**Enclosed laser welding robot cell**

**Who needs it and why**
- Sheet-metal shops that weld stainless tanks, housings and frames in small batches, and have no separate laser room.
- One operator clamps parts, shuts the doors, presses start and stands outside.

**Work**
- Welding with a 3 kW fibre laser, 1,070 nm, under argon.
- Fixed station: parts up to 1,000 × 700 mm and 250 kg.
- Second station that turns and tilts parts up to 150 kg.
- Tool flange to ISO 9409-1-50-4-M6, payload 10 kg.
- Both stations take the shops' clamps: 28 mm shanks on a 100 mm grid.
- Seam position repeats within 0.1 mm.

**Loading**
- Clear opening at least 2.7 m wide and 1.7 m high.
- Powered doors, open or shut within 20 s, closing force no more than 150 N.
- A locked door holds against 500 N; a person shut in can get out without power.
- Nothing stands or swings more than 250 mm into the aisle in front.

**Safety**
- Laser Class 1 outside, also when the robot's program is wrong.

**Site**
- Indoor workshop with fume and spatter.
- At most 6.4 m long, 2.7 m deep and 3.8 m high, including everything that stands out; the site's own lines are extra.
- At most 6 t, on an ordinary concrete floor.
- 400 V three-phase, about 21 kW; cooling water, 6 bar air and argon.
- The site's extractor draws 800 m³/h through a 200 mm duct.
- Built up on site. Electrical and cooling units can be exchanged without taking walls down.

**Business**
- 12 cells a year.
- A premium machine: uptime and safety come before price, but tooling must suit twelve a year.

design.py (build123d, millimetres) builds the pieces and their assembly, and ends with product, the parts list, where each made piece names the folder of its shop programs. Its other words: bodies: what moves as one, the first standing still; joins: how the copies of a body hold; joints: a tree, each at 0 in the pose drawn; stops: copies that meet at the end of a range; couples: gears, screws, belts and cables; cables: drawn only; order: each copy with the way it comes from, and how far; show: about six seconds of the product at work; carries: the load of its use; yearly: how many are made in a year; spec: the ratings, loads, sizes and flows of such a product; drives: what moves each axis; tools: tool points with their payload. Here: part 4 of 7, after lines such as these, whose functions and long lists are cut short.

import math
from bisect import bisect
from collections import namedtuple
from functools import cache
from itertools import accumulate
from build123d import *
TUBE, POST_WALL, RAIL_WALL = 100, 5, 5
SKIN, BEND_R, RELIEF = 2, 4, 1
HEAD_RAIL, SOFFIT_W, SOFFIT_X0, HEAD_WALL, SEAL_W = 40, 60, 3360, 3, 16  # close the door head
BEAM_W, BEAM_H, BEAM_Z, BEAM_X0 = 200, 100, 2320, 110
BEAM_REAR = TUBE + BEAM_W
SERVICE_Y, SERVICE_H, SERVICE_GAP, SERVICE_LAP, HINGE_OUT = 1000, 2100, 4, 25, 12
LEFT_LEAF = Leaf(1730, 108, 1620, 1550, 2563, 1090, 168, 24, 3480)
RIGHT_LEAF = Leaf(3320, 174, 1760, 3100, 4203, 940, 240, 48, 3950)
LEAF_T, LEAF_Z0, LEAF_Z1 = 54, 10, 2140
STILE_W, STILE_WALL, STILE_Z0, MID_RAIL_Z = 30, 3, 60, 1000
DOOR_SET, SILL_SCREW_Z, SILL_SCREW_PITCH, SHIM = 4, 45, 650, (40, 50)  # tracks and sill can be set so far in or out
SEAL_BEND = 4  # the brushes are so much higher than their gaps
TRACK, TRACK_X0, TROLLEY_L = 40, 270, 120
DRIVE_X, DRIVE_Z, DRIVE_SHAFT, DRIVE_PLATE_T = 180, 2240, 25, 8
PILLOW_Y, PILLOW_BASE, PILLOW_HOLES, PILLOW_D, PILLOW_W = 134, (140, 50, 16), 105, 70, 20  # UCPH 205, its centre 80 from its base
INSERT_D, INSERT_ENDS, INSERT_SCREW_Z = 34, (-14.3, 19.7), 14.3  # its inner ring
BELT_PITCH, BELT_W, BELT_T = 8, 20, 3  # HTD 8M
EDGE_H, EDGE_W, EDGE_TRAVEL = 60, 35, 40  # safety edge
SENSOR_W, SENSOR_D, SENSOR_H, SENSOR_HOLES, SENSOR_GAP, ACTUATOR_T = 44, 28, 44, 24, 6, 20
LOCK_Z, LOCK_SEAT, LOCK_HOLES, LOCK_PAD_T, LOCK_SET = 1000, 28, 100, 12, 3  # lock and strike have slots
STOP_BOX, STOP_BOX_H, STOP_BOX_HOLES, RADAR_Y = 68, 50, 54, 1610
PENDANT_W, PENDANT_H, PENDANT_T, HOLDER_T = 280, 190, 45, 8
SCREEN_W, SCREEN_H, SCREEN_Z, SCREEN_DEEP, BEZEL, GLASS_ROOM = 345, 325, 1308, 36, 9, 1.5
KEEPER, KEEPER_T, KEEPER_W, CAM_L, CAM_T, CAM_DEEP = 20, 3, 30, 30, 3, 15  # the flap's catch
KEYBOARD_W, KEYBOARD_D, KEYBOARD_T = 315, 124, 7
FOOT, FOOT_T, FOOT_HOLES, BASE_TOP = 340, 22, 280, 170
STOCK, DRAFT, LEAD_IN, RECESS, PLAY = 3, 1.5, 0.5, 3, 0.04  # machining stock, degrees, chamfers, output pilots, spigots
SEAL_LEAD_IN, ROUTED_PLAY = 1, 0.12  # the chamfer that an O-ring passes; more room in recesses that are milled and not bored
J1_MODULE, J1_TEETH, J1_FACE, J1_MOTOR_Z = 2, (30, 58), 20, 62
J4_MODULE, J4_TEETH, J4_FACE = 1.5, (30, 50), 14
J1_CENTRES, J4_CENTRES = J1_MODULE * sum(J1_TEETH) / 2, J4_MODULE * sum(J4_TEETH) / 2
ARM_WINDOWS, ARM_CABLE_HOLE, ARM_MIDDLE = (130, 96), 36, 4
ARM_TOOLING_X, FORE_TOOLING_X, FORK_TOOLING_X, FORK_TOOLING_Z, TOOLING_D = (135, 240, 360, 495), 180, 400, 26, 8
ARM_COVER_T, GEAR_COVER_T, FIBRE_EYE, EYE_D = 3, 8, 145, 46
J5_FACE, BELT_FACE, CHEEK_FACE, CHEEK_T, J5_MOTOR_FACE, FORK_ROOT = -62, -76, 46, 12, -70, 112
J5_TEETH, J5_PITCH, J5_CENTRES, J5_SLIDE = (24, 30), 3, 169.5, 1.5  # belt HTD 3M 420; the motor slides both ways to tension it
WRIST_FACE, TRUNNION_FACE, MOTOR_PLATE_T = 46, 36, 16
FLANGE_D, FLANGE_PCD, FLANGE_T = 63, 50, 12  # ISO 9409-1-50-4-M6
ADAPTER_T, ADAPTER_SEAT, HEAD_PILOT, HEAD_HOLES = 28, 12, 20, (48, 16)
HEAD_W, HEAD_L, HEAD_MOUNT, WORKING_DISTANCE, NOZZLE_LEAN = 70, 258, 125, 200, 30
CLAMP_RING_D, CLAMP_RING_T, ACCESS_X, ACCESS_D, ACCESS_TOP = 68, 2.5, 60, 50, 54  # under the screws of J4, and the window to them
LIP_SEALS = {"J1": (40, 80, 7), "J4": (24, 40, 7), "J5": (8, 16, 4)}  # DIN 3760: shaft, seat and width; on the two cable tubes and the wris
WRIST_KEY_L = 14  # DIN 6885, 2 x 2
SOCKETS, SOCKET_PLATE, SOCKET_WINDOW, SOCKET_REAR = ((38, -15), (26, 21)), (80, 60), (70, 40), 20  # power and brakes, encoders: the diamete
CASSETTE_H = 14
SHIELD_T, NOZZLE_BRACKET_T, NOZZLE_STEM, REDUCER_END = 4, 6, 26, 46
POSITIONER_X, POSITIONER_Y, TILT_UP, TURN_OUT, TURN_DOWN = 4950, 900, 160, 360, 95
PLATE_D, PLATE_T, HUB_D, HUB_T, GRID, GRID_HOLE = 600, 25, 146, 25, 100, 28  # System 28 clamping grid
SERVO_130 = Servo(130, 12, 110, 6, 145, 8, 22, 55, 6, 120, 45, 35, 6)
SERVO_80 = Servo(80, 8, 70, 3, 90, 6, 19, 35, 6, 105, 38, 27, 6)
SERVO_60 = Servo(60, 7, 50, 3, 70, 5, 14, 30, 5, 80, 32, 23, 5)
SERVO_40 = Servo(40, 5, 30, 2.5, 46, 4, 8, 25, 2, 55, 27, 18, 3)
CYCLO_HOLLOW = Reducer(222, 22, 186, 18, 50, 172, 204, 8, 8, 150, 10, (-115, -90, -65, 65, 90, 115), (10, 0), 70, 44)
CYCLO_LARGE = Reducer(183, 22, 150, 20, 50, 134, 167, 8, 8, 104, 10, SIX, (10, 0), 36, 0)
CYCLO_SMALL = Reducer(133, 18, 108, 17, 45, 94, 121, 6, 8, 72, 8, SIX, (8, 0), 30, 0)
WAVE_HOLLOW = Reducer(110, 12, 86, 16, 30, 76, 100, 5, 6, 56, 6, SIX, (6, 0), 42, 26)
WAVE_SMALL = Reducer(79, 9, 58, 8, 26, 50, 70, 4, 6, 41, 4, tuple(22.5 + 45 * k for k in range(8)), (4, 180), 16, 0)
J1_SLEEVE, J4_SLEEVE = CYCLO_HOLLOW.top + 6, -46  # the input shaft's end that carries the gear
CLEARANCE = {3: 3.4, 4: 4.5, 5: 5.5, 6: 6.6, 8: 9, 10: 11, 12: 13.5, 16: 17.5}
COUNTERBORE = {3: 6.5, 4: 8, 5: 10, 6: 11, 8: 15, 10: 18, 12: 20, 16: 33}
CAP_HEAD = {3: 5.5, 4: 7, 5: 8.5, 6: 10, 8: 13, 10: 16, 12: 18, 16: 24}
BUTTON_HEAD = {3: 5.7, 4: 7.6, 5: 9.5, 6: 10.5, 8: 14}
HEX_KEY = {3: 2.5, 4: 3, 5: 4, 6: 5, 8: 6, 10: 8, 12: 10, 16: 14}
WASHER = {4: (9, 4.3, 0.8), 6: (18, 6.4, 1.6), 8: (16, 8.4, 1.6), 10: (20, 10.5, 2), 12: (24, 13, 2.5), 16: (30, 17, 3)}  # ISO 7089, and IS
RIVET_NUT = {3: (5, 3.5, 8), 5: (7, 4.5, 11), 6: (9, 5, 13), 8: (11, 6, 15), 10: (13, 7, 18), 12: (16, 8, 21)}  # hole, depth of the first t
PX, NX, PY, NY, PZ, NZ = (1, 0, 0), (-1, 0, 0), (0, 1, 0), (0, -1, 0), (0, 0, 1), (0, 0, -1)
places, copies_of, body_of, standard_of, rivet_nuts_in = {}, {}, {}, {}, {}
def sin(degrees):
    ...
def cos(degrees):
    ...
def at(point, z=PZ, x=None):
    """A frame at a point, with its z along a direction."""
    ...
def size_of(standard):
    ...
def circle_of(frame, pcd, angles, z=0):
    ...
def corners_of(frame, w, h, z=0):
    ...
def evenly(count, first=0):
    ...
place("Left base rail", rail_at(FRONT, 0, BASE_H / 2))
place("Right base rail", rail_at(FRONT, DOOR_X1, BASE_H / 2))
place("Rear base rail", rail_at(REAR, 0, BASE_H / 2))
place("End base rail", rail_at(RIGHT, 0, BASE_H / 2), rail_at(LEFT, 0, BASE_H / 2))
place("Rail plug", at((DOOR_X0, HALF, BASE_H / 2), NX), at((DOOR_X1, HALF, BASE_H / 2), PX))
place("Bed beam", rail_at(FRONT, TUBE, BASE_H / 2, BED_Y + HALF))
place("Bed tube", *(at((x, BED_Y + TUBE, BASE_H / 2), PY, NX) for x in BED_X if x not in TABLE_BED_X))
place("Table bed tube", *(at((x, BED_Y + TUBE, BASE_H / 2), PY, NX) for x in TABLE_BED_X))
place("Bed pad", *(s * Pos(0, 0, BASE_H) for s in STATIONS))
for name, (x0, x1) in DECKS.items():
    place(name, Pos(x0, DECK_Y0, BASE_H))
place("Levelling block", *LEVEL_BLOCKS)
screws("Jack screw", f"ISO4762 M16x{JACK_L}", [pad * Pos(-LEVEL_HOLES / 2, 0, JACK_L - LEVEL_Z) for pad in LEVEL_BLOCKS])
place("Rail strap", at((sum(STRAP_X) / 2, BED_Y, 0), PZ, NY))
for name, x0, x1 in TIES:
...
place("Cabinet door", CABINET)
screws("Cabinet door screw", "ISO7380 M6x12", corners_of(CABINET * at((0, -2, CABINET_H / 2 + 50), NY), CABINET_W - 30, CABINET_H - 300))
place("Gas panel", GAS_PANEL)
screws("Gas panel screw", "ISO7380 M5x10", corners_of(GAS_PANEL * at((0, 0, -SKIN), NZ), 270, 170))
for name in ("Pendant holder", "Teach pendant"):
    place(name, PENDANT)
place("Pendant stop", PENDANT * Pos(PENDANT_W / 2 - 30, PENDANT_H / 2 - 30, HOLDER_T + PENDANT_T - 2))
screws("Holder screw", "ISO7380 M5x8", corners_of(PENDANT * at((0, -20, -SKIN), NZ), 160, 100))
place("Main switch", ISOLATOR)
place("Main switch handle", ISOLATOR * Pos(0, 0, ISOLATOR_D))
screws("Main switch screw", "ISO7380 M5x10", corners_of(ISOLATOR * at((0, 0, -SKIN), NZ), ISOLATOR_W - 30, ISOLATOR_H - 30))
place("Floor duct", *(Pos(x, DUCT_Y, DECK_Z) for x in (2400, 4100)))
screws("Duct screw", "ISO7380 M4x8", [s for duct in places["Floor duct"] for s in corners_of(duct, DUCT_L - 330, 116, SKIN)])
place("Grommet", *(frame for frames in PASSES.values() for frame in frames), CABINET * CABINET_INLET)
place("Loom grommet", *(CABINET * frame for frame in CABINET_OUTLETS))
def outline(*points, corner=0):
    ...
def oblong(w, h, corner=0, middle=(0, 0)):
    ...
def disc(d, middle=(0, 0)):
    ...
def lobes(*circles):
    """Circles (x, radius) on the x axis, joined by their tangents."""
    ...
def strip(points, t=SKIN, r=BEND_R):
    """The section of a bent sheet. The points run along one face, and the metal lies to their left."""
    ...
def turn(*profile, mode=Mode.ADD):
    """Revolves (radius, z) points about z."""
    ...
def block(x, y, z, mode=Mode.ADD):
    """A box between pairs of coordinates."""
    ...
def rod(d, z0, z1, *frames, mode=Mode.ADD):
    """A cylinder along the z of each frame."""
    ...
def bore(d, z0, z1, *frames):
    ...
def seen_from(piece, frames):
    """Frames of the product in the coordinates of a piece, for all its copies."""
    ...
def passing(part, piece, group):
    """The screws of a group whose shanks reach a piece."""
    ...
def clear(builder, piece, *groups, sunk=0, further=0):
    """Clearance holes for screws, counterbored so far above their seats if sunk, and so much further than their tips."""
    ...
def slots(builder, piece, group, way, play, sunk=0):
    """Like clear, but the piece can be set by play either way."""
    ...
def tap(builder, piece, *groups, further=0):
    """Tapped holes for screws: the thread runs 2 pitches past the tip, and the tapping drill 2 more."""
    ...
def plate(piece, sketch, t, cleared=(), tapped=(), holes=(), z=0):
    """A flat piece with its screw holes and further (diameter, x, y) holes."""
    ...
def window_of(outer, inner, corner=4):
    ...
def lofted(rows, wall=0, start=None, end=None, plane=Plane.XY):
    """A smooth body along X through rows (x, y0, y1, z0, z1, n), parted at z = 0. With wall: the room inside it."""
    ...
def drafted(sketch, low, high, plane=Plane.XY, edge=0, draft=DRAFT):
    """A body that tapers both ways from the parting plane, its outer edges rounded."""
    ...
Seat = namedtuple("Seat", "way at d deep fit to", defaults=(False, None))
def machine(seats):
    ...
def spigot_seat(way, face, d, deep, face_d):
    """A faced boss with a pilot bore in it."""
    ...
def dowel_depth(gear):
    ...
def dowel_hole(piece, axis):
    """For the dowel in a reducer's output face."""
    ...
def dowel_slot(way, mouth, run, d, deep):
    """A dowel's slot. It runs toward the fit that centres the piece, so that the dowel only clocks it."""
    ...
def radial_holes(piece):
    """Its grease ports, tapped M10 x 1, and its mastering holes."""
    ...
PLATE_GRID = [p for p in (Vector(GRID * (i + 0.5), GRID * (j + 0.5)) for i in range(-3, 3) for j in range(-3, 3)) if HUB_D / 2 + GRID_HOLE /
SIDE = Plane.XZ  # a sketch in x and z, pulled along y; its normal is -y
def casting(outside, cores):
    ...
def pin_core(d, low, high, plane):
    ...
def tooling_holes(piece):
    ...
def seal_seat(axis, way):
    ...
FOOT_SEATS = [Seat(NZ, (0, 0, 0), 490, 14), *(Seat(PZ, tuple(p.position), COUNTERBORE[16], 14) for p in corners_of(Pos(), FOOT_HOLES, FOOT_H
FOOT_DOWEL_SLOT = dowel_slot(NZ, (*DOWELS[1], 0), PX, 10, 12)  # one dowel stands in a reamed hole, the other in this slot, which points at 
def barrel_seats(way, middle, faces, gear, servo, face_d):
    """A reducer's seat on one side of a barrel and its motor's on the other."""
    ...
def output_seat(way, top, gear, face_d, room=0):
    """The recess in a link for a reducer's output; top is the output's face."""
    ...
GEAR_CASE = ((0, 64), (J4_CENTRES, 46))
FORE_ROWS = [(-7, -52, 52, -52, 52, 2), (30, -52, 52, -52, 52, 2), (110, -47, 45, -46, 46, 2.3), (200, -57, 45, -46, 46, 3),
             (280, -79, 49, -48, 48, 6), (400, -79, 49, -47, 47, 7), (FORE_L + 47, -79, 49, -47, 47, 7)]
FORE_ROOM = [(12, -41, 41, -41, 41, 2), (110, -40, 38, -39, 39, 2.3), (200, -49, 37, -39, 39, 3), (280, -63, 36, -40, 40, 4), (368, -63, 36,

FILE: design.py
PLUG_D, ROOT_X = 70, FORE_L - FORK_ROOT
MOTOR_SLOTS = [Seat(NY, (J5_MOTOR_X + p.position.X - J5_SLIDE, J5_MOTOR_FACE + past, p.position.Y), d, J5_MOTOR_FACE + past - BELT_FACE, to=(J5_MOTOR_X + p.position.X + J5_SLIDE, J5_MOTOR_FACE + past, p.position.Y))
               for d, past, spots in ((SERVO_40.pilot + 0.2, 8, [Pos()]), (CLEARANCE[SERVO_40.screw], 1, circle_of(Pos(), SERVO_40.pcd, evenly(4, 45)))) for p in spots]
FORE_SEATS = [*output_seat(NX, (0, 0, 0), WAVE_HOLLOW, 112), Seat(NY, (300, BELT_FACE, 0), 100, 8, to=(FORE_L, BELT_FACE, 0)),
              *MOTOR_SLOTS, Seat(NY, (FORE_L, J5_FACE - 6, 0), SERVO_40.shaft + 3, 8), seal_seat("J4", NX), seal_seat("J5", PY),
              Seat(PY, (300, CHEEK_FACE, 0), 100, 8, to=(ROOT_X, CHEEK_FACE, 0)), Seat(PY, (J5_MOTOR_X, J5_MOTOR_FACE, 0), 58, 16),
              *spigot_seat(PY, (FORE_L, J5_FACE, 0), WAVE_SMALL.pilot, WAVE_SMALL.spigot + 0.5, 84)]


@cache
def forearm_mould():
    with BuildPart() as outside:
        add(lofted(FORE_ROWS, end=(47, "y")))
        add(drafted(outline((-7, -120), (600, -120), (600, 120), (-7, 120)), -60, 60), mode=Mode.INTERSECT)
        add(drafted(disc(ACCESS_D + 16, (ACCESS_X, 0)), 0, ACCESS_TOP, edge=2))
    with BuildPart() as core:
        add(lofted(FORE_ROOM))
        add(drafted(outline((ROOT_X, J5_FACE + 2), (FORE_L + 70, J5_FACE + 2), (FORE_L + 70, 75), (ROOT_X, 75), corner=12), -62, 62))
        rod(PLUG_D, 360, 400, at((0, 0, 0), PX))
        rod(30, -40, 20, at((0, 0, 0), PX))
        rod(62, 20, 80, at((J5_MOTOR_X, 0, 0), PY))
        add(drafted(disc(ACCESS_D, (ACCESS_X, 0)), 0, 25, Plane.XY.offset(ACCESS_TOP)))
        rod(ACCESS_D, 20, ACCESS_TOP, Pos(ACCESS_X, 0))
    return outside.part, [core.part]


def make_forearm():
    with BuildPart() as part:
        add(casting(*forearm_mould()))
        tooling_holes("Forearm")
        machine(FORE_SEATS)
        clear(part, "Forearm", "J4 output screw")
        tap(part, "Forearm", "J5 case screw", "Wrist cover screw", "Cheek screw")
        dowel_hole("Forearm", "J4")
        radial_holes("Forearm")
    return part.part


J5_SCREW_SEAT = J5_FACE + WAVE_SMALL.top + DRIVES["J5"].web

WRIST_SEATS = [*spigot_seat(PX, (WRIST_FACE, 0, 0), 62, 4, 88), *output_seat(NY, (0, J5_FACE + WAVE_SMALL.top, 0), WAVE_SMALL, 76),
               Seat(PY, (0, TRUNNION_FACE, 0), 76, 12), Seat(PY, (0, J5_SCREW_SEAT, 0), 50, -J5_SCREW_SEAT), Seat(PY, (0, 0, 0), 50, TRUNNION_FACE, True)]


@cache
def wrist_mould():
    with BuildPart() as outside:
        revolve(outline((-67, 0), (60, 0), (60, 40), (20, 40), (-20, 37), (-54, 36), (-64, 28)), Axis.X)
        fillet(outside.edges().filter_by(GeomType.CIRCLE).filter_by(lambda e: e.bounding_box().max.X < -50), 9)
        rod(70, -50, 50, at((0, 0, 0), PY))
        add(drafted(outline((-90, -43), (50, -43), (50, 41), (-90, 41)), -50, 50), mode=Mode.INTERSECT)
    with BuildPart() as core:
        revolve(outline((-59, 0), (78, 0), (75, 29), (-52, 29), (-57, 24)), Axis.X)
        rod(44, 0, 65, at((0, 0, 0), PY))
        add(at((0, J5_SCREW_SEAT + STOCK, 0), NY) * Solid.make_cone(28, 31, 6), mode=Mode.SUBTRACT)  # leaves a pad, which is milled flat under the screws of J5
    return outside.part, [core.part]


def make_wrist_housing():
    with BuildPart() as part:
        add(casting(*wrist_mould()))
        machine(WRIST_SEATS)
        clear(part, "Wrist housing", "J5 output screw")
        tap(part, "Wrist housing", "J6 case screw", "Trunnion screw")
        dowel_hole("Wrist housing", "J5")
        radial_holes("Wrist housing")
    return part.part


STAND_PARTING = FOOT / 2 - J2_GAP / 2
STAND_SEATS = [*FOOT_SEATS, *barrel_seats(PY, (0, 0, TILT_UP), (FOOT / 2 - J2_GAP, FOOT / 2), CYCLO_LARGE, SERVO_130, (180, 220))]


@cache
def stand_mould():
    parting = SIDE.offset(-STAND_PARTING)
    with BuildPart() as outside:
        add(drafted(oblong(FOOT, 36, 10, (0, 12)), -J2_GAP / 2 + 2, STAND_PARTING + FOOT / 2, parting, 3, 1))
        add(drafted(outline((-122, 15), (122, 15), (103, TILT_UP), (-103, TILT_UP)), -26, 26, parting, 5))
        add(drafted(disc(210, (0, TILT_UP)), -J2_GAP / 2 - STOCK, J2_GAP / 2 + STOCK, parting, 6))
        for x in (-94, 94):
            loft([(SIDE.offset(-y) * oblong(w, z - 15, 4, (x, (z + 15) / 2))).face() for y, w, z in ((110, 20, 115), (-110, 11, 30))])
    return outside.part, [pin_core(102, -78, 78, parting.shift_origin((0, STAND_PARTING, TILT_UP)))]


def make_tilt_stand():
    with BuildPart() as part:
        add(casting(*stand_mould()))
        tooling_holes("Tilt stand")
        machine([*STAND_SEATS, FOOT_DOWEL_SLOT])
        clear(part, "Tilt stand", "Stand bolt")
        tap(part, "Tilt stand", "Tilt case screw", "Tilt motor screw")
        radial_holes("Tilt stand")
        bore(10, 0, 12, Pos(*DOWELS[0]))
    return part.part


SWING_SEATS = [*output_seat(NY, (0, 0, 0), CYCLO_LARGE, 180), Seat(PY, (0, DRIVES["Tilt"].web, 0), 130, 25),
               *barrel_seats(PZ, (0, TURN_OUT, 0), (-TURN_DOWN - J3_GAP, -TURN_DOWN), CYCLO_SMALL, SERVO_80, (164, 164))]
TILT_DOWEL_SLOT = dowel_slot(NY, (0, 0, CYCLO_LARGE.out_pcd / 2), PZ, CYCLO_LARGE.dowel[0], dowel_depth(CYCLO_LARGE))


@cache
def swing_mould():
    low, high = -TURN_DOWN - J3_GAP, -TURN_DOWN
    with BuildPart() as barrel:
        rod(156, -200, 0, Pos(0, TURN_OUT))
        add(drafted(oblong(200, J3_GAP + 10, middle=(TURN_OUT, (low + high) / 2)), -85, 85, Plane.YZ), mode=Mode.INTERSECT)
    with BuildPart() as outside:
        rod(170, -20, 50, at((0, 0, 0), PY))
        add(drafted(oblong(40, 200, middle=(12, 0)), -90, 90, Plane.YZ), mode=Mode.INTERSECT)
        add(drafted(outline((1, -45), (1, -135), (42, low + 3), (320, low + 3), (320, high - 4), (72, high + 2), (28, -45), corner=10), -42, 42, Plane.YZ, 5))
        add(barrel.part)
        for side in (-1, 1):
            add(drafted(oblong(215, 38, 17, (160, -131)), -32 * (side > 0), 32 * (side < 0), Plane.YZ.offset(side * 43), 4, 5), mode=Mode.SUBTRACT)
    with BuildPart() as core:
        turn((0, low - 34), (30, low - 30), (30, high + 30), (0, high + 34))
    return outside.part, [Pos(0, TURN_OUT) * core.part]


def make_swing_arm():
    with BuildPart() as part:
        add(casting(*swing_mould()))
        tooling_holes("Swing arm")
        machine([*SWING_SEATS, TILT_DOWEL_SLOT])
        clear(part, "Swing arm", "Tilt output screw")
        tap(part, "Swing arm", "Turn case screw", "Turn motor screw")
        radial_holes("Swing arm")
    return part.part


# ================================================================ turned, milled and printed pieces of the arm
def ring(outside, inside):
    """A turned profile from (diameter, z) corners: the outside upward, then the inside upward. A third number chamfers a corner."""
    corners, points = [*outside, *inside[::-1]], []
    for before, (d, z, *chamfered), after in zip(corners[-1:] + corners, corners, corners[1:] + corners[:1]):
        here = Vector(d / 2, z)
        points += [here + (Vector(other[0] / 2, other[1]) - here).normalized() * chamfered[0] for other in (before, after)] if chamfered else [here]
    return [(p.X, p.Y) for p in points]


def plain_ring(d, bore_d, z0, z1, edge=LEAD_IN):
    return ring([(d, z0, edge), (d, z1, edge)], [(bore_d, z0, edge), (bore_d, z1, edge)])


BACKLASH, C = 0.12, LEAD_IN


def teeth(module, count):
    """Involute teeth of 20 degrees, one of them on +x."""
    pitch = module * count / 2
    base, root, tip = pitch * cos(20), pitch - 1.25 * module, pitch + module

    def flank(r, middle, side):
        angle = math.acos(min(base / r, 1))
        half = (math.pi * module - BACKLASH) / (4 * pitch) + math.tan(math.radians(20)) - math.radians(20) - math.tan(angle) + angle
        return r * math.cos(middle + side * half), r * math.sin(middle + side * half)

    edges = []
    for k in range(count):
        middle, following = (2 * math.pi * n / count for n in (k, k + 1))
        edges += [Edge.make_three_point_arc(*(flank(r, middle, -1) for r in (root, pitch, tip))), Edge.make_line(flank(tip, middle, -1), flank(tip, middle, 1)),
                  Edge.make_three_point_arc(*(flank(r, middle, 1) for r in (tip, pitch, root))), Edge.make_line(flank(root, middle, 1), flank(root, following, -1))]
    return Face(Wire(edges))


def keyway_top(servo):
    return servo.shaft / 2 + 0.4 * servo.key + 0.2


def pinion_profile(module, count, face, hub_d, hub_l, servo):
    tip = module * (count + 2)
    return ring([(tip, 0), (tip, face), (hub_d, face), (hub_d, face + hub_l, C)], [(servo.shaft, 0, C), (servo.shaft, face + hub_l, C)])


def wheel_profile(module, count, face, gear):
    """Its recess sits on the reducer's input shaft."""
    tip = module * (count + 2)
    return ring([(tip, -2), (tip, face)], [(gear.core, -2, C), (gear.core, 0), (gear.hollow, 0), (gear.hollow, face, C)])


GEARS = {"J1 pinion": (J1_MODULE, J1_TEETH[0], pinion_profile(J1_MODULE, J1_TEETH[0], J1_FACE, 44, 20, SERVO_130)),
         "J1 gear": (J1_MODULE, J1_TEETH[1], wheel_profile(J1_MODULE, J1_TEETH[1], J1_FACE, CYCLO_HOLLOW)),
         "J4 pinion": (J4_MODULE, J4_TEETH[0], pinion_profile(J4_MODULE, J4_TEETH[0], J4_FACE, 28, 10, SERVO_60)),
         "J4 gear": (J4_MODULE, J4_TEETH[1], wheel_profile(J4_MODULE, J4_TEETH[1], J4_FACE, WAVE_HOLLOW))}


def spur(piece, servo=None):
    module, count, profile = GEARS[piece]
    with BuildPart() as part:
        turn(*profile)
        if servo:
            block((0, keyway_top(servo)), (-servo.key / 2, servo.key / 2), (0, 50), Mode.SUBTRACT)
            group = f"{piece[:2]} set screw"
            bore(size_of(standard_of[group])[0], -servo.shaft, servo.shaft, *passing(part.part, piece, group))
        else:
            clear(part, piece, f"{piece} screw")
        extrude(Plane.XY.offset(-5) * teeth(module, count), 55, dir=PZ, mode=Mode.INTERSECT)
    return part.part


def make_j1_pinion():
    return spur("J1 pinion", SERVO_130)


def make_j1_gear():
    return spur("J1 gear")


def make_j4_pinion():
    return spur("J4 pinion", SERVO_60)


def make_j4_gear():
    return spur("J4 gear")


def cable_tube_profile(d, length):
    return ring([(d - PLAY, -length, SEAL_LEAD_IN), (d - PLAY, 0), (d + 4, 0), (d + 4, 3, C)], [(d - 4, -length, C), (d - 4, 3, 1)])


J1_TUBE, J4_TUBE = cable_tube_profile(LIP_SEALS["J1"][0], 142), cable_tube_profile(LIP_SEALS["J4"][0], 116)
MOTOR_PLATE = ring([(62 - PLAY, -3, C), (62 - PLAY, 0), (WAVE_SMALL.od, 0, C), (WAVE_SMALL.od, MOTOR_PLATE_T, C)],
                   [(56, -3, C), (56, 0), (SERVO_40.pilot, 0, C), (SERVO_40.pilot, 7.5), (WAVE_SMALL.pilot, 7.5), (WAVE_SMALL.pilot, MOTOR_PLATE_T, SEAL_LEAD_IN)])
JOURNAL_D, JOURNAL_Z, JOURNAL_L = 25.01, CHEEK_FACE - TRUNNION_FACE, 8  # k5 for a ball bearing 6805: 25 x 37 x 7
TRUNNION_PROFILE = ring([(50 - PLAY, -3, C), (50 - PLAY, 0), (68, 0, C), (68, 5, C), (28, 5), (28, JOURNAL_Z), (JOURNAL_D, JOURNAL_Z), (JOURNAL_D, JOURNAL_Z + JOURNAL_L, C)],
                        [(18, -3, 1), (18, JOURNAL_Z + JOURNAL_L, 1)])
FLANGE_PROFILE = ring([(FLANGE_D - PLAY, -FLANGE_T - RECESS, C), (FLANGE_D - PLAY, 0, C)],  # ISO 9409-1-50-4-M6
                      [(WAVE_SMALL.out, -FLANGE_T - RECESS, C), (WAVE_SMALL.out, -FLANGE_T), (20, -FLANGE_T), (20, -5), (31.5, -5), (31.5, 0, 0.3)])
ADAPTER_PROFILE = ring([(31.5 - PLAY, -4, C), (31.5 - PLAY, 0), (HEAD_W, 0, C), (HEAD_W, ADAPTER_T, C)], [(HEAD_PILOT, -4, C), (HEAD_PILOT, ADAPTER_T, C)])  # ISO 9409-1-50-4-M6
HUB_SPIGOT = 50
HUB_PROFILE = ring([(HUB_D, -RECESS, 1), (HUB_D, HUB_T, 1), (HUB_SPIGOT - ROUTED_PLAY, HUB_T), (HUB_SPIGOT - ROUTED_PLAY, HUB_T + 6, C)],
                   [(0, -RECESS), (0, HUB_T + 6)])  # solid: it is the lid of the reducer's grease room
HUB_SEATS = [Seat(NZ, (0, 0, 0), CYCLO_SMALL.out, RECESS, True)]
NOZZLE_PROFILE = ring([(12, -NOZZLE_STEM, 1), (12, 0), (32, 0, C), (32, 4, C), (16, 4), (16, 30), (11, 72)], [(8, -NOZZLE_STEM), (8, 72)])


def turned(profile):
    with BuildPart() as part:
        turn(*profile)
    return part.part


def make_j1_cable_tube():
    return turned(J1_TUBE)


def make_j4_cable_tube():
    return turned(J4_TUBE)


def make_motor_plate():
    with BuildPart() as part:
        turn(*MOTOR_PLATE)
        clear(part, "Motor plate", "J6 case screw")
        tap(part, "Motor plate", "J6 motor screw")
    return part.part


def make_trunnion():
    with BuildPart() as part:
        turn(*TRUNNION_PROFILE)
        clear(part, "Trunnion", "Trunnion screw")
    return part.part


def make_tool_flange():
    with BuildPart() as part:
        turn(*FLANGE_PROFILE)
        clear(part, "Tool flange", "J6 output screw", sunk=6)
        tap(part, "Tool flange", "Adapter screw", further=6)
        dowel_hole("Tool flange", "J6")
        radial_holes("Tool flange")
        bore(6, -6.5, 0, Pos(FLANGE_PCD / 2, 0))
    return part.part


def make_plate_hub():
    with BuildPart() as part:
        turn(*HUB_PROFILE)
        machine(HUB_SEATS)
        clear(part, "Plate hub", "Turn output screw", sunk=10)
        tap(part, "Plate hub", "Plate screw")
        dowel_hole("Plate hub", "Turn")
        bore(PINS["Plate dowel"][0], -2, 10, *seen_from("Plate hub", places["Plate dowel"]))
        radial_holes("Plate hub")
    return part.part


def make_gas_nozzle():
    with BuildPart() as part:
        turn(*NOZZLE_PROFILE)
        clear(part, "Gas nozzle", "Nozzle screw")
    return part.part

def work_plate_blank(under=0):
    """under: what the bores lack before they are finished."""
    with BuildPart() as part:
        extrude(disc(PLATE_D), PLATE_T)
        bore(HUB_SPIGOT - under, 0, PLATE_T)
        bore(GRID_HOLE - under, 0, PLATE_T, *map(Pos, PLATE_GRID))
    return part.part


def make_work_plate():
    with BuildPart() as part:
        add(work_plate_blank())
        tooling_holes("Work plate")
        clear(part, "Work plate", "Plate screw", sunk=10)
        bore(PINS["Plate dowel"][0], 0, 2 * PLATE_T, *seen_from("Work plate", places["Plate dowel"]))
    return part.part


def make_shoulder_cover():
    return plate("Shoulder cover", disc(ARM_WINDOWS[0] + 32), ARM_COVER_T, ["Shoulder cover screw"], holes=[(ARM_CABLE_HOLE, 0, 0)])


def make_elbow_cover():
    return plate("Elbow cover", disc(ARM_WINDOWS[1] + 32), ARM_COVER_T, ["Elbow cover screw"], holes=[(ARM_CABLE_HOLE, 0, 0)])


def make_clamp_ring():  # spreads the load of the screws on the cast face
    return plate("Clamp ring", disc(CLAMP_RING_D), CLAMP_RING_T, ["J4 output screw"], holes=[(36, 0, 0)])


GEAR_COVER_SEATS = [Seat(PZ, (0, 0, -1), 24, GEAR_COVER_T + 1, True), Seat(PZ, (J4_CENTRES, 0, -1), SERVO_60.pilot, GEAR_COVER_T + 1, True),
                    Seat(PZ, (FIBRE_EYE, 0, -1), EYE_D, GEAR_COVER_T + 1)]
COVER_DOWEL_SLOT = dowel_slot(PZ, (seen_from("Gear cover", places["Cover dowel"])[1] * Pos(0, 0, 5 + GEAR_COVER_T)).position, PY, PINS["Cover dowel"][0], GEAR_COVER_T + 1)
ADAPTER_SLOTS = [dowel_slot(NZ, (FLANGE_PCD / 2, 0, 0), PX, 6, 8.5), dowel_slot(PZ, (0, FLANGE_PCD / 2, ADAPTER_T), PY, 6, 6.5)]  # for the flange's dowel and the head's
CHEEK_SEATS = [Seat(NZ, (0, 0, 7), 37, 7, True), Seat(NZ, (0, 0, CHEEK_T + 1), 33, CHEEK_T - 6), Seat(NZ, (148, 0, CHEEK_T + 1), 20, CHEEK_T + 1)]


def gear_cover_blank():
    return plate("Gear cover", lobes(*GEAR_CASE, (FIBRE_EYE, 33)), GEAR_COVER_T)


def make_gear_cover():
    with BuildPart() as part:
        add(gear_cover_blank())
        machine([*GEAR_COVER_SEATS, COVER_DOWEL_SLOT])
        clear(part, "Gear cover", "Gear cover screw")
        tap(part, "Gear cover", "J4 motor screw")
        bore(PINS["Cover dowel"][0], 0, 2 * GEAR_COVER_T, *seen_from("Gear cover", places["Cover dowel"][:1]))
    return part.part


def cheek_blank():
    return plate("Wrist cheek", lobes((0, 36), (192, 36)), CHEEK_T)


def make_wrist_cheek():
    with BuildPart() as part:
        add(cheek_blank())
        machine(CHEEK_SEATS)
        clear(part, "Wrist cheek", "Cheek screw", sunk=8)
        tap(part, "Wrist cheek", "Wrist cover screw", further=6)
        tap(part, "Wrist cheek", "Cassette screw")
    return part.part


def make_head_adapter():
    with BuildPart() as part:
        turn(*ADAPTER_PROFILE)
        clear(part, "Head adapter", "Adapter screw", sunk=ADAPTER_T)
        tap(part, "Head adapter", "Head screw")
        machine(ADAPTER_SLOTS)
    return part.part


def make_wrist_cover():
    with BuildPart() as part:
        extrude(lobes((0, 33), (183, 33)), WRIST_COVER_H)
        fillet(part.edges().group_by(Axis.Z)[-1], 8)
        outside = part.part
        offset(amount=-2.5, openings=part.faces().sort_by(Axis.Z)[0])
        rod(12, 0, WRIST_COVER_H + 1, *(Pos(x, y) for x, y in COVER_SCREWS))  # the bosses grow out of the roof
        add(outside, mode=Mode.INTERSECT)
        clear(part, "Wrist cover", "Wrist cover screw", sunk=WRIST_COVER_H)
    return part.part


def make_spatter_shield():
    with BuildPart() as part:
        extrude(Plane.YZ.offset(-27) * strip([(HEAD_W / 2 + SHIELD_T, HEAD_L - 28), (HEAD_W / 2 + SHIELD_T, HEAD_L + 55), (-27, HEAD_L + 55)], SHIELD_T), 54, dir=PX)
        bore(30, HEAD_L, FOCAL)
        clear(part, "Spatter shield", "Shield screw")
    return part.part


def make_nozzle_bracket():
    seat = seen_from("Nozzle bracket", [NOZZLE])[0]
    x, z = seat.position.X, seat.position.Z
    corner = (-HEAD_W / 2, z + (x + HEAD_W / 2) * sin(NOZZLE_LEAN) / cos(NOZZLE_LEAN))
    with BuildPart() as part:
        extrude(Plane.XZ.offset(-20) * strip([(-HEAD_W / 2, HEAD_L - 28), corner, (x - 18 * cos(NOZZLE_LEAN), z + 18 * sin(NOZZLE_LEAN))], NOZZLE_BRACKET_T, NOZZLE_BRACKET_T), 40, dir=NY)
        bore(12.5, -NOZZLE_BRACKET_T, 0, seat)
        clear(part, "Nozzle bracket", "Nozzle bracket screw")
        tap(part, "Nozzle bracket", "Nozzle screw")
    return part.part


# ================================================================ bought units
@cache
def make_screw(standard):
    d, length = size_of(standard)
    key = HEX_KEY[d] if "4762" in standard else HEX_KEY[d] * 0.7
    top = {"ISO4762": d, "ISO7380": 0.55 * d, "ISO4026": 0}[standard[:7]]
    with BuildPart() as part:
        shank = [(0, -length), (0.4 * d, -length), (d / 2, 0.1 * d - length), (d / 2, 0)]
        if "4762" in standard:
            turn(*shank, (CAP_HEAD[d] / 2, 0), (CAP_HEAD[d] / 2, 0.9 * d), (CAP_HEAD[d] / 2 - 0.1 * d, top), (0, top))
        elif "7380-2" in standard:
            turn(*shank, (7 * d / 6, 0), (7 * d / 6, 0.2 * d), (0.83 * d, 0.2 * d), (0.42 * d, top), (0, top))
        elif "7380" in standard:
            turn(*shank, (BUTTON_HEAD[d] / 2, 0), (BUTTON_HEAD[d] / 2, 0.1 * d), (0.7 * d, 0.38 * d), (0.42 * d, top), (0, top))
        else:
            turn(*shank, (0, 0))
        with BuildSketch(Plane.XY.offset(top)):
            RegularPolygon(key / 2, 6, major_radius=False)
        extrude(amount=-0.45 * d, mode=Mode.SUBTRACT)
    return part.part


def make_nut(d, across, high, sides=6):
    with BuildPart() as part:
        with BuildSketch():
            RegularPolygon(across / 2, sides, major_radius=False, rotation=45 * (sides == 4))
            Circle(d / 2, mode=Mode.SUBTRACT)
        extrude(amount=high)
    return part.part


def make_weld_nut():
    return turned([(2.5, 0), (11, 0), (11, 1.2), (4, 1.2), (4, 5), (2.5, 5)])


def make_rivet_nut(d):  # without the bulge that forms behind the wall as it is set
    hole, first, length = RIVET_NUT[d]
    return turned(ring([(hole, -length, 0.4), (hole, 0)], [(d, -length), (d, -first), (d + 0.6, -first), (d + 0.6, 0)]))


def make_washer(d):
    outside, inside, t = WASHER[d]
    return turned(plain_ring(outside, inside, 0, t, 0.1))


def make_earth_lug():
    with BuildPart() as part:
        extrude(Rot(Z=-90) * lobes((0, 6), (18, 2.5)), 1)
        rod(7, 9, 22, at((0, 0, 3.5), NY))
        bore(6.4, 0, 1)
    return part.part


def make_hose_reducer():
    """A push-in fitting, from the nozzle's stem of 12 to a hose of 6."""
    mouth, floor = -NOZZLE_BRACKET_T - 1, -NOZZLE_STEM
    return turned(ring([(13, -REDUCER_END, 1), (13, floor - 6), (20, floor - 2), (20, mouth, 1)], [(6, -REDUCER_END), (6, floor - 4), (4, floor - 4), (4, floor), (12, floor), (12, mouth)]))


def make_hole_plug():
    return turned([(0, -6), (TOOLING_D / 2 - 0.5, -6), (TOOLING_D / 2 + 0.2, -5), (TOOLING_D / 2 + 0.2, 0), (0, 0)])


def make_dowel(d, length):
    return turned([(0, 0), (d / 2 - 0.8, 0), (d / 2, 0.8), (d / 2, length - 0.8), (d / 2 - 0.8, length), (0, length)])


def make_o_ring(gear):
    with BuildPart() as part:
        Torus(gear.pilot / 2 - 0.5, 1)
    return part.part


def make_lip_seal(axis):
    """Its lip is drawn 0.2 into the shaft."""
    shaft, seat, width = LIP_SEALS[axis]
    return turned(ring([(seat, 0, C), (seat, width)], [(shaft + 2, 0), (shaft + 2, width - 3), (shaft - 0.4, width - 1.5), (shaft + 2, width)]))


def make_wrist_key():
    half = SERVO_40.key / 2
    top = SERVO_40.shaft / 2 + 0.4 * SERVO_40.key
    with BuildPart() as part:
        block((top - SERVO_40.key, top), (-half, half), (0, WRIST_KEY_L))
    return part.part


def servo_section(servo):
    """A square with its corners cut, and flutes that let a key reach the screws."""
    with BuildSketch() as sketch:
        Rectangle(servo.frame, servo.frame)
        Circle(0.675 * servo.frame, mode=Mode.INTERSECT)
        with PolarLocations(servo.pcd / 2 + servo.frame / 4 - CAP_HEAD[servo.screw] / 2 - 1, 4, 45):
            Circle(servo.frame / 4, mode=Mode.SUBTRACT)
    return sketch.sketch


def key_on(d, width, z0, z1):
    block((0, d / 2 + 0.4 * width), (-width / 2 + 0.01, width / 2 - 0.01), (z0, z1))


def keyed_bore(d, width, z0, z1):
    bore(d, z0, z1)
    block((0, d / 2 + 0.4 * width + 0.2), (-width / 2, width / 2), (z0, z1), Mode.SUBTRACT)


FLAT_SOCKET_Z, FLAT_SOCKET_TOP = (-38, -50), 26


@cache
def make_motor(servo):
    """Housing and stator of an AC servo; z = 0 is its flange, and the power plug lies on +x. The smallest has two flat keyed sockets there, for power and encoder."""
    with BuildPart() as part:
        with BuildSketch():
            Rectangle(servo.frame, servo.frame)
            Circle(0.675 * servo.frame, mode=Mode.INTERSECT)
            with PolarLocations(servo.pcd / 2, 4, 45):
                Circle(CLEARANCE[servo.screw] / 2, mode=Mode.SUBTRACT)
        extrude(amount=-servo.plate)
        extrude(servo_section(servo), -servo.stator)
        turn((0, 0), (servo.pilot / 2 - PLAY / 2, 0), (servo.pilot / 2 - PLAY / 2, servo.spigot - C), (servo.pilot / 2 - C, servo.spigot), (0, servo.spigot))
        if servo.frame > 40:
            rod(servo.frame / 4, 0, 0.72 * servo.frame, at((0, 0, -0.75 * servo.stator), PX))
        else:
            for z in FLAT_SOCKET_Z:
                block((0, FLAT_SOCKET_TOP), (-6, 6), (z - 5, z + 5))
        bore(servo.shaft + 0.06, -servo.stator, servo.spigot)
        bore(servo.frame / 2 + 1, 8 - servo.stator, -servo.plate - 6)
    return part.part


@cache
def make_rotor(servo):
    with BuildPart() as part:
        back, r = -servo.stator - servo.brake + 4, (servo.shaft - 0.01) / 2
        turn((0, back), (r, back), (r, servo.reach - C), (r - C, servo.reach), (0, servo.reach))
        rod(servo.frame / 2, 8.1 - servo.stator, -servo.plate - 6.1)
        rod(0.6 * servo.frame, -servo.stator - 12, -servo.stator - 8)  # brake disc
        key_on(servo.shaft, servo.key, servo.spigot + 4, servo.reach - 2)
        bore(servo.tip, servo.reach - 2.6 * servo.tip, servo.reach)
    return part.part


@cache
def make_brake(servo):
    with BuildPart() as part:
        extrude(Plane.XY.offset(-servo.stator) * servo_section(servo), -servo.brake)
        bore(servo.shaft + 1, -servo.stator - servo.brake, -servo.stator)
        bore(0.6 * servo.frame + 1, -servo.stator - 12.3, -servo.stator - 7.7)
    return part.part


@cache
def make_encoder(servo):
    front = -servo.stator - servo.brake
    with BuildPart() as part:
        rod(0.82 * servo.frame, front - servo.encoder, front)
        fillet(part.edges().sort_by(Axis.Z)[0], servo.frame / 12)
        if servo.frame > 40:
            rod(servo.frame / 6, 0, 0.6 * servo.frame, at((0, 0, front - servo.encoder / 2), PX))
    return part.part


@cache
def make_reducer_case(gear):
    """With the main bearing's outer races and the lip seal; z = 0 is its mounting face."""
    spigot, groove, race, slim = gear.pilot - PLAY, -gear.spigot / 2, gear.flange / 2, gear.out + 0.06
    with BuildPart() as part:
        turn(*ring([(spigot, -gear.spigot, C), (spigot, groove - 1.35), (gear.pilot - 3, groove - 1.35), (gear.pilot - 3, groove + 1.35), (spigot, groove + 1.35), (spigot, 0),
                    (gear.od, 0, C), (gear.od, gear.flange, C), (gear.pilot, gear.flange), (gear.pilot, gear.top - RECESS - 3, C)],
                   [(slim, -gear.spigot), (slim, race - 2.03), (slim + 4, race - 2.03), (slim + 4, race + 2.03), (slim, race + 2.03), (slim, gear.top - RECESS - 3)]))
        bore(CLEARANCE[gear.case_screw], 0, gear.flange, *circle_of(Pos(), gear.case_pcd, evenly(gear.case_count)))
    return part.part

@cache
def make_reducer_output(gear):
    d, race, slim = gear.out - PLAY, gear.flange / 2, gear.core + 0.06
    input_race = [(slim, -2.03), (slim + 8, -2.03), (slim + 8, 2.03), (slim, 2.03)] * (gear not in (CYCLO_LARGE, CYCLO_SMALL))
    with BuildPart() as part:
        turn(*ring([(d, 1 - gear.spigot), (d, race - 2), (d + 4, race - 2), (d + 4, race + 2), (d, race + 2), (d, gear.top, C)],
                   [(slim, 1 - gear.spigot), *input_race, (slim, gear.top)]))
        bore(gear.out_screw, gear.top - 2.2 * gear.out_screw - 2, gear.top, *circle_of(Pos(), gear.out_pcd, gear.out_angles))
        rod(gear.dowel[0] - 0.02, gear.top, gear.top + 0.6 * gear.dowel[0], *circle_of(Pos(), gear.out_pcd, gear.dowel[1:]))
    return part.part


def make_reducer_input(axis):
    gear, servo = DRIVES[axis].reducer, DRIVES[axis].servo
    with BuildPart() as part:
        if axis not in DRAWN_OUT:
            rod(gear.core + 7.9, -2, 2)
        if axis in COAXIAL:
            start, tip = servo.spigot + 2 - COAXIAL[axis], servo.reach - COAXIAL[axis]
            rod(gear.core, start, gear.top - 2)
            keyed_bore(servo.shaft, servo.key, start, tip)
            bore(CLEARANCE[servo.tip], tip, gear.top)
            bore(COUNTERBORE[servo.tip] + 1, tip + INPUT_WEB, gear.top)
        elif gear.hollow:
            low, high = (-gear.spigot, J1_SLEEVE) if axis == "J1" else (J4_SLEEVE, gear.top - 2)
            rod(gear.core - PLAY, low, high)
            bore(gear.hollow, low, high)
            group = f"{axis} gear screw"
            bore(size_of(standard_of[group])[0], -size_of(standard_of[group])[1] - 2, 0, *seen_from(f"{axis} reducer input", places[group]))
        else:
            r = (servo.shaft - 0.01) / 2
            rod(gear.core, -gear.spigot, gear.top - 2)
            turn((0, J5_SHAFT_END), (r - C, J5_SHAFT_END), (r, J5_SHAFT_END + C), (r, 0), (0, 0))
            add(seen_from("J5 reducer input", places["Wrist key"])[0] * make_wrist_key(), mode=Mode.SUBTRACT)
    return part.part


@cache
def toothed_wheel(count, pitch, width, flange):
    """A flanged timing pulley about z = 0."""
    r, step = pulley_radius(count, pitch), 360 / count
    tooth = [(r, -0.16), (r, 0.16), (r - 0.4 * pitch, 0.3), (r - 0.4 * pitch, 0.7)]
    with BuildPart() as part:
        rod(2 * r + pitch, -width / 2 - flange, width / 2 + flange)
        bore(2 * r + pitch, -width / 2, width / 2)
        extrude(Plane.XY.offset(-width / 2) * outline(*((radius * cos(step * (k + f)), radius * sin(step * (k + f))) for k in range(count) for radius, f in tooth)), width, dir=PZ)
    return part.part


def make_pulley(count, pitch, width, flange, hub_d, hub_l, shaft, key, screw):
    low = -width / 2 - flange
    with BuildPart() as part:
        add(toothed_wheel(count, pitch, width, flange))
        rod(hub_d, low - hub_l, low)
        keyed_bore(shaft, key, low - hub_l, -low)
        bore(screw, 0, hub_d, at((0, 0, low - hub_l / 2), NX))
    return part.part


def make_idler(count):
    with BuildPart() as part:
        add(toothed_wheel(count, BELT_PITCH, BELT_W + 1, 1.5))
        bore(15.06, -12, 12)
    return part.part


def make_idler_stud():
    return turned([(0, -15), (11, -15), (11, -12.1), (7.5, -12.1), (7.5, 12.1), (11, 12.1), (11, 15), (6, 15), (6, 34), (0, 34)])


def make_belt(counts, pitch, centres, width, t):
    r0, r1 = (pulley_radius(count, pitch) for count in counts)
    with BuildPart() as part:
        extrude(lobes((0, r0 + t), (centres, r1 + t)), width / 2, both=True)
        extrude(lobes((0, r0), (centres, r1)), width / 2, both=True, mode=Mode.SUBTRACT)
    return part.part


def make_gearmotor():
    """Hypoid gearbox with face flange, motor below it, and encoder."""
    motor = at((38, -60, -66), NY)
    with BuildPart() as part:
        extrude(oblong(124, 124, 14), -110)
        rod(70, 0, 3)
        rod(126, 0, 210, motor)
        rod(132, 210, 290, motor)
        block((0, 76), (-190, -100), (-165, -120))
        bore(DRIVE_SHAFT + 0.06, -95, 3)
        bore(81, -75, -45)
        bore(8, -16, 0, *circle_of(Pos(), 100, evenly(4, 45)))
    return part.part


def make_gearmotor_shaft():
    face = BEAM_REAR + DRIVE_PLATE_T
    end, r = face - PILLOW_Y + INSERT_ENDS[1] + 2, (DRIVE_SHAFT - 0.01) / 2
    with BuildPart() as part:
        turn((0, -94), (r, -94), (r, end - 1), (r - 1, end), (0, end))
        rod(80, -74.9, -45.1)
        key_on(DRIVE_SHAFT, 8, 40, face - LEFT_LEAF.belt_y + 11)
    return part.part


def make_pillow_block():
    """With the bearing's outer ring; it hangs by its base, whose slots let it be set to the shaft."""
    (length, width, t), high, r = PILLOW_BASE, BEAM_Z - DRIVE_Z, PILLOW_D / 2
    with BuildPart() as part:
        extrude(disc(PILLOW_D), PILLOW_W / 2, both=True)
        extrude(outline((-r + 5, 0), (r - 5, 0), (r + 3, high - t), (-r - 3, high - t)), PILLOW_W / 2, both=True)
        extrude(at((0, high, 0), NY) * oblong(length, width, 8), t, dir=NY)
        bore(INSERT_D + 0.06, -PILLOW_W, PILLOW_W)
        bore(INSERT_D + 8.06, -4.03, 4.03)
        slots(part, "Pillow block", "Pillow screw", PX, 3)
    return part.part


def make_pillow_insert():
    with BuildPart() as part:
        turn(*plain_ring(INSERT_D, DRIVE_SHAFT, *INSERT_ENDS))
        turn(*plain_ring(INSERT_D + 8, INSERT_D - 2, -4, 4))
        bore(6, 0, INSERT_D, at((0, 0, INSERT_SCREW_Z), NX))
    return part.part


def make_track(side):
    with BuildPart() as part:
        with BuildSketch(Plane.YZ):
            with Locations((0, -TRACK / 2)):
                RectangleRounded(TRACK, TRACK, 4)
                RectangleRounded(TRACK - 6, TRACK - 6, 1, mode=Mode.SUBTRACT)
            with Locations((0, -TRACK)):
                Rectangle(16, 10, mode=Mode.SUBTRACT)
        extrude(amount=track_end(LEAVES[side]) - TRACK_X0)
        slots(part, f"{side} track", "Track screw", PY, DOOR_SET)
    return part.part


def make_trolley():
    """Four ball-bearing wheels, a pendant bolt and a fixing plate."""
    axle = BEAM_Z - TRACK + 3 + 14 - LEAF_Z1
    with BuildPart() as part:
        extrude(oblong(100, 36, 5), 6)
        bore(CLEARANCE[6], 0, 6, *corners_of(Pos(), 80, 22))
        rod(14, 6, axle)
        block((-TROLLEY_L / 2, TROLLEY_L / 2), (-7.5, 7.5), (axle - 11, axle + 11))
        wheels = [at((x, 0, axle), way) for x in (-38, 38) for way in (PY, NY)]
        rod(10, 0, 9, *wheels)
        rod(28, 8.5, 15.9, *wheels)
    return part.part


def make_track_buffer():
    with BuildPart() as part:
        rod(22, 0, 15)
        extrude(Plane.XY.offset(15) * oblong(TRACK - 6, TRACK - 6, 1.2), 28)
    return part.part


def housing(piece, x, y, z, *groups):
    """A sensor's potted case with sunk screw holes."""
    with BuildPart() as part:
        block(x, y, z)
        fillet(part.edges().filter_by(Axis.Z), 3)
        clear(part, piece, *groups, sunk=20)
    return part.part


def sensor(piece, high, group):
    return housing(piece, (-SENSOR_W / 2, SENSOR_W / 2), (-SENSOR_D / 2, SENSOR_D / 2), (0, high), group)


def make_guard_lock():
    with BuildPart() as part:
        add(housing("Guard lock", (0, 50), (-70, 70), (0, 40)))
        slots(part, "Guard lock", "Lock screw", PX, LOCK_SET, sunk=20)
    return part.part


def make_lock_strike():
    with BuildPart() as part:
        add(housing("Lock strike", (-35, 0), (-70, 70), (0, 40)))
        slots(part, "Lock strike", "Strike screw", PY, LOCK_SET, sunk=20)
        slots(part, "Lock strike", "Service strike screw", PZ, LOCK_SET, sunk=20)
    return part.part


def make_warning_beacon():
    """The sounder lies in its foot, under the lens."""
    with BuildPart() as part:
        add(housing("Warning beacon", (-42, 42), (-30, 30), (0, 40), "Beacon screw"))
        rod(52, 40, 120)
        fillet(part.edges().sort_by(Axis.Z)[-1], 14)
        for z in (10, 18, 26):
            block((-18, 18), (27, 30), (z, z + 4), Mode.SUBTRACT)
    return part.part


def make_safety_edge():
    with BuildPart() as part:
        with BuildSketch():
            Ellipse(EDGE_H, EDGE_W / 2)
            split(bisect_by=Plane.YZ)
            with Locations((EDGE_H / 2 - 2, 0)):
                Ellipse(EDGE_TRAVEL / 2 + 2, EDGE_W / 4, mode=Mode.SUBTRACT)
        extrude(amount=LEAF_Z1 - STILE_Z0)
    return part.part


BRUSH_GAPS = {"Jamb seal": LEFT_LEAF.y - TUBE, "Head seal": LEFT_LEAF.y - TUBE, "Soffit seal": RIGHT_LEAF.y - TUBE - SOFFIT_W}


def brush_seal(piece, length):
    """Its bristles are drawn straight, into the leaf that bends them."""
    with BuildPart() as part:
        block((-SEAL_W / 2, SEAL_W / 2), (0, BRUSH_GAPS[piece] + SEAL_BEND), (0, length))
    return part.part


def make_escape_box():
    with BuildPart() as part:
        extrude(oblong(STOP_BOX, STOP_BOX, 6), STOP_BOX_H)
        clear(part, "Escape box", "Escape box screw", sunk=STOP_BOX_H)
    return part.part


def make_teach_pendant():
    """A screen with a grip at its left, and the enabling switch under the fingers."""
    with BuildPart() as part:
        extrude(Plane.XY.offset(HOLDER_T) * oblong(PENDANT_W, PENDANT_H, 25), PENDANT_T)
        fillet(part.edges().group_by(Axis.Z)[-1], 6)
        extrude(Plane.XY.offset(HOLDER_T + PENDANT_T - 2) * oblong(170, 120, 3, (-10, 10)), 2, mode=Mode.SUBTRACT)
        block((-PENDANT_W / 2 - 10, -PENDANT_W / 2), (-35, 35), (HOLDER_T + 8, HOLDER_T + 28))
    return part.part


def make_pendant_holder():
    floor, front = -PENDANT_H / 2, HOLDER_T + PENDANT_T + 1
    with BuildPart() as part:
        extrude(Plane.YZ * outline((60, 0), (60, HOLDER_T), (floor, HOLDER_T), (floor, front), (floor + 40, front), (floor + 40, front + 4), (floor - 4, front + 4), (floor - 4, 0)), 100, both=True)
        bore(5, -SKIN - HOLDER_T, 0, *seen_from("Pendant holder", places["Holder screw"]))
    return part.part


def make_hinge_pin_half():
    with BuildPart() as part:
        turn((0, -66), (10, -58), (10, 0), (5, 0), (5, 40), (0, 40))
        block((-10, 6), (0, HINGE_OUT), (-56, -2))
    return part.part


def make_hinge_socket_half():
    with BuildPart() as part:
        turn((0, 66), (10, 58), (10, 0), (0, 0))
        block((0, 38), (2, HINGE_OUT - SKIN), (2, 56))
        bore(10.1, 0, 42)
    return part.part


def make_door_handle():
    with BuildPart() as part:
        extrude(Plane.XZ * outline((-92, 0), (-58, 0), (-54, 26), (54, 26), (58, 0), (92, 0), (92, 4), (72, 4), (64, 38), (-64, 38), (-72, 4), (-92, 4), corner=1.5), 10, both=True)
        clear(part, "Door handle", "Handle screw")
    return part.part


def make_touch_panel():
    with BuildPart() as part:
        extrude(oblong(SCREEN_W, SCREEN_H, 4), 4)
        extrude(oblong(SCREEN_W - 24, SCREEN_H - 24, 3), -SCREEN_DEEP)
        extrude(Plane.XY.offset(2) * oblong(SCREEN_W - 2 * BEZEL, SCREEN_H - 2 * BEZEL), 2, mode=Mode.SUBTRACT)
        bore(4, -SCREEN_DEEP, 9 - SCREEN_DEEP, *corners_of(Pos(), 100, 100))  # VESA 100
    return part.part


GLASS = (SCREEN_W - 2 * (BEZEL + GLASS_ROOM), SCREEN_H - 2 * (BEZEL + GLASS_ROOM))


def make_touch_glass():
    return plate("Touch glass", oblong(*GLASS), 1.5, z=2.5)


def make_touch_gasket():
    return plate("Touch gasket", window_of(GLASS, [size - 16 for size in GLASS], 1), 0.5, z=2)


def make_button_holder():
    """Front ring, M22 barrel and contact block for a 22.3 hole."""
    return turned([(0, -44), (10, -44), (10, -16), (11, -16), (11, 0), (14.5, 0), (14.5, 5), (13, 7), (10.5, 7), (10.5, 2), (0, 2)])


def make_button(kind="flush"):
    with BuildPart() as part:
        turn((0, 2), (10.5, 2), (10.5, 8), (9, 9.5), (0, 10))
        if kind == "lever":
            extrude(Plane.XY.offset(8) * oblong(6, 20, 2), 16)
        elif kind == "key":
            block((-1.2, 1.2), (-4, 4), (8, 20))
            rod(22, -1.2, 1.2, at((0, 0, 27), PX))
        elif kind == "mushroom":
            turn((0, 8), (9, 8), (9, 20), (20, 21), (20, 28), (17, 32), (9, 34.5), (0, 35))
    return part.part


KEY_FIELD = (KEYBOARD_W - 30, KEYBOARD_D - 14)

def make_keyboard():
    with BuildPart() as part:
        extrude(oblong(KEYBOARD_W, KEYBOARD_D, 5), KEYBOARD_T)
        extrude(Plane.XY.offset(KEYBOARD_T - 2) * oblong(*KEY_FIELD, 2), 2, mode=Mode.SUBTRACT)
        clear(part, "Keyboard", "Keyboard screw", sunk=4)
    return part.part


def make_keys():
    with BuildPart() as part:
        extrude(Plane.XY.offset(KEYBOARD_T - 2) * oblong(*KEY_FIELD, 2), 1)
        with BuildSketch(Plane.XY.offset(KEYBOARD_T - 1)):
            with Locations((-40, 9)):
                with GridLocations(16.5, 17.5, 12, 5):
                    Rectangle(14, 15)
            with Locations((103, 18)):
                with GridLocations(16.5, 17.5, 4, 4):
                    Rectangle(14, 15)
            with Locations((-40, -44)):
                Rectangle(130, 14)
            with Locations((103, -36)):
                Rectangle(63, 30)
        extrude(amount=3)
    return part.part


def make_mouse():
    with BuildPart() as part:
        for z, length, width, shift in ((0, 96, 56, 0), (8, 100, 60, 0), (20, 86, 52, 3), (29, 56, 34, 7), (32, 24, 14, 9)):
            with BuildSketch(Plane.XY.offset(z)):
                with Locations((0, shift)):
                    Ellipse(width / 2, length / 2)
        loft()
    return part.part


def make_flap_lock():
    return turned(ring([(12, 0.1 - CAM_DEEP), (12, 0), (16, 0), (16, 3.5, 1.5)], [(9.06, 0.1 - CAM_DEEP), (9.06, 2), (11.1, 2), (11.1, 3.5)]))


def make_flap_lock_plug():
    with BuildPart() as part:
        turn((0, -CAM_DEEP), (4.5, -CAM_DEEP), (4.5, 2.05), (5.5, 2.05), (5.5, 3.5), (0, 3.5))
        block((-3, 3), (-3, 3), (0.1 - CAM_DEEP - CAM_T, -CAM_DEEP))
        block((-0.8, 0.8), (-3.5, 3.5), (1, 4), Mode.SUBTRACT)
        bore(4, -CAM_DEEP - CAM_T, 7 - CAM_DEEP)
    return part.part


def make_flap_cam():
    with BuildPart() as part:
        extrude(oblong(CAM_L + 7, 14, 5, ((CAM_L - 7) / 2, 0)), CAM_T)
        extrude(oblong(6.1, 6.1), CAM_T, mode=Mode.SUBTRACT)
    return part.part


def make_grommet(d, grip, wall):  # without the slit membrane that closes round the cables
    lip = d + 2 * wall + 2
    return turned(ring([(lip, -grip - wall, C), (lip, -grip), (d, -grip), (d, 0), (lip, 0), (lip, wall, C)], [(d - 2 * wall, -grip - wall, C), (d - 2 * wall, wall, C)]))


def make_light():
    with BuildPart() as part:
        extrude(oblong(1200, 60, 4), 3)
        extrude(Plane.YZ * outline((-30, 3), (30, 3), (24, 40), (-24, 40)), 565, both=True)
        fillet(part.edges().filter_by(Axis.X).group_by(Axis.Z)[-1], 14)
        clear(part, "Light", "Light screw")
    return part.part


BALANCER_DROP = 430


def make_fibre_balancer():
    with BuildPart() as part:
        extrude(oblong(180, 60, 8), 5)
        block((-20, 20), (-25, 25), (5, 40))
        rod(120, -30, 30, at((0, 0, 85), PY))
        rod(4, 140, BALANCER_DROP - 30)
        rod(72, -20, 20, at((0, 0, BALANCER_DROP), PY))
        bore(56, -20, 20, at((0, 0, BALANCER_DROP), PY))
        clear(part, "Fibre balancer", "Balancer screw")
    return part.part


def make_base_socket():
    with BuildPart() as part:
        extrude(oblong(*SOCKET_PLATE, 6), 5)
        for d, x in SOCKETS:
            rod(d, 0, 42, Pos(x, 0))
            rod(d - 4, -SOCKET_REAR, 0, Pos(x, 0))
        clear(part, "Base socket", "Socket screw")
    return part.part


def blanking_plug(d, lip):
    return turned([(0, -12), (d / 2 - 1, -12), (d / 2 + 0.2, -9), (d / 2 + 0.2, lip), (d / 2 + 4, lip), (d / 2 + 4, 3), (0, 3)])


def make_cable_cassette():
    """A keyed socket for the arm's leads lies in the end of its tail."""
    with BuildPart() as part:
        extrude(lobes((0, 26), (44, 14)), CASSETTE_H)
        bore(30.2, 1.9, CASSETTE_H - 1.9)
        bore(17, 0, 2)
        clear(part, "Cable cassette", "Cassette screw")
    return part.part


def make_cassette_hub():
    return turned([(6, -CASSETTE_H), (7, -CASSETTE_H), (7.6, 1 - CASSETTE_H), (7.6, 2), (15, 2), (15, CASSETTE_H - 2), (0, CASSETTE_H - 2), (0, 0), (6, 0)])


QBH_L, JET_X, JET_H = 12, (-33, -20), 22
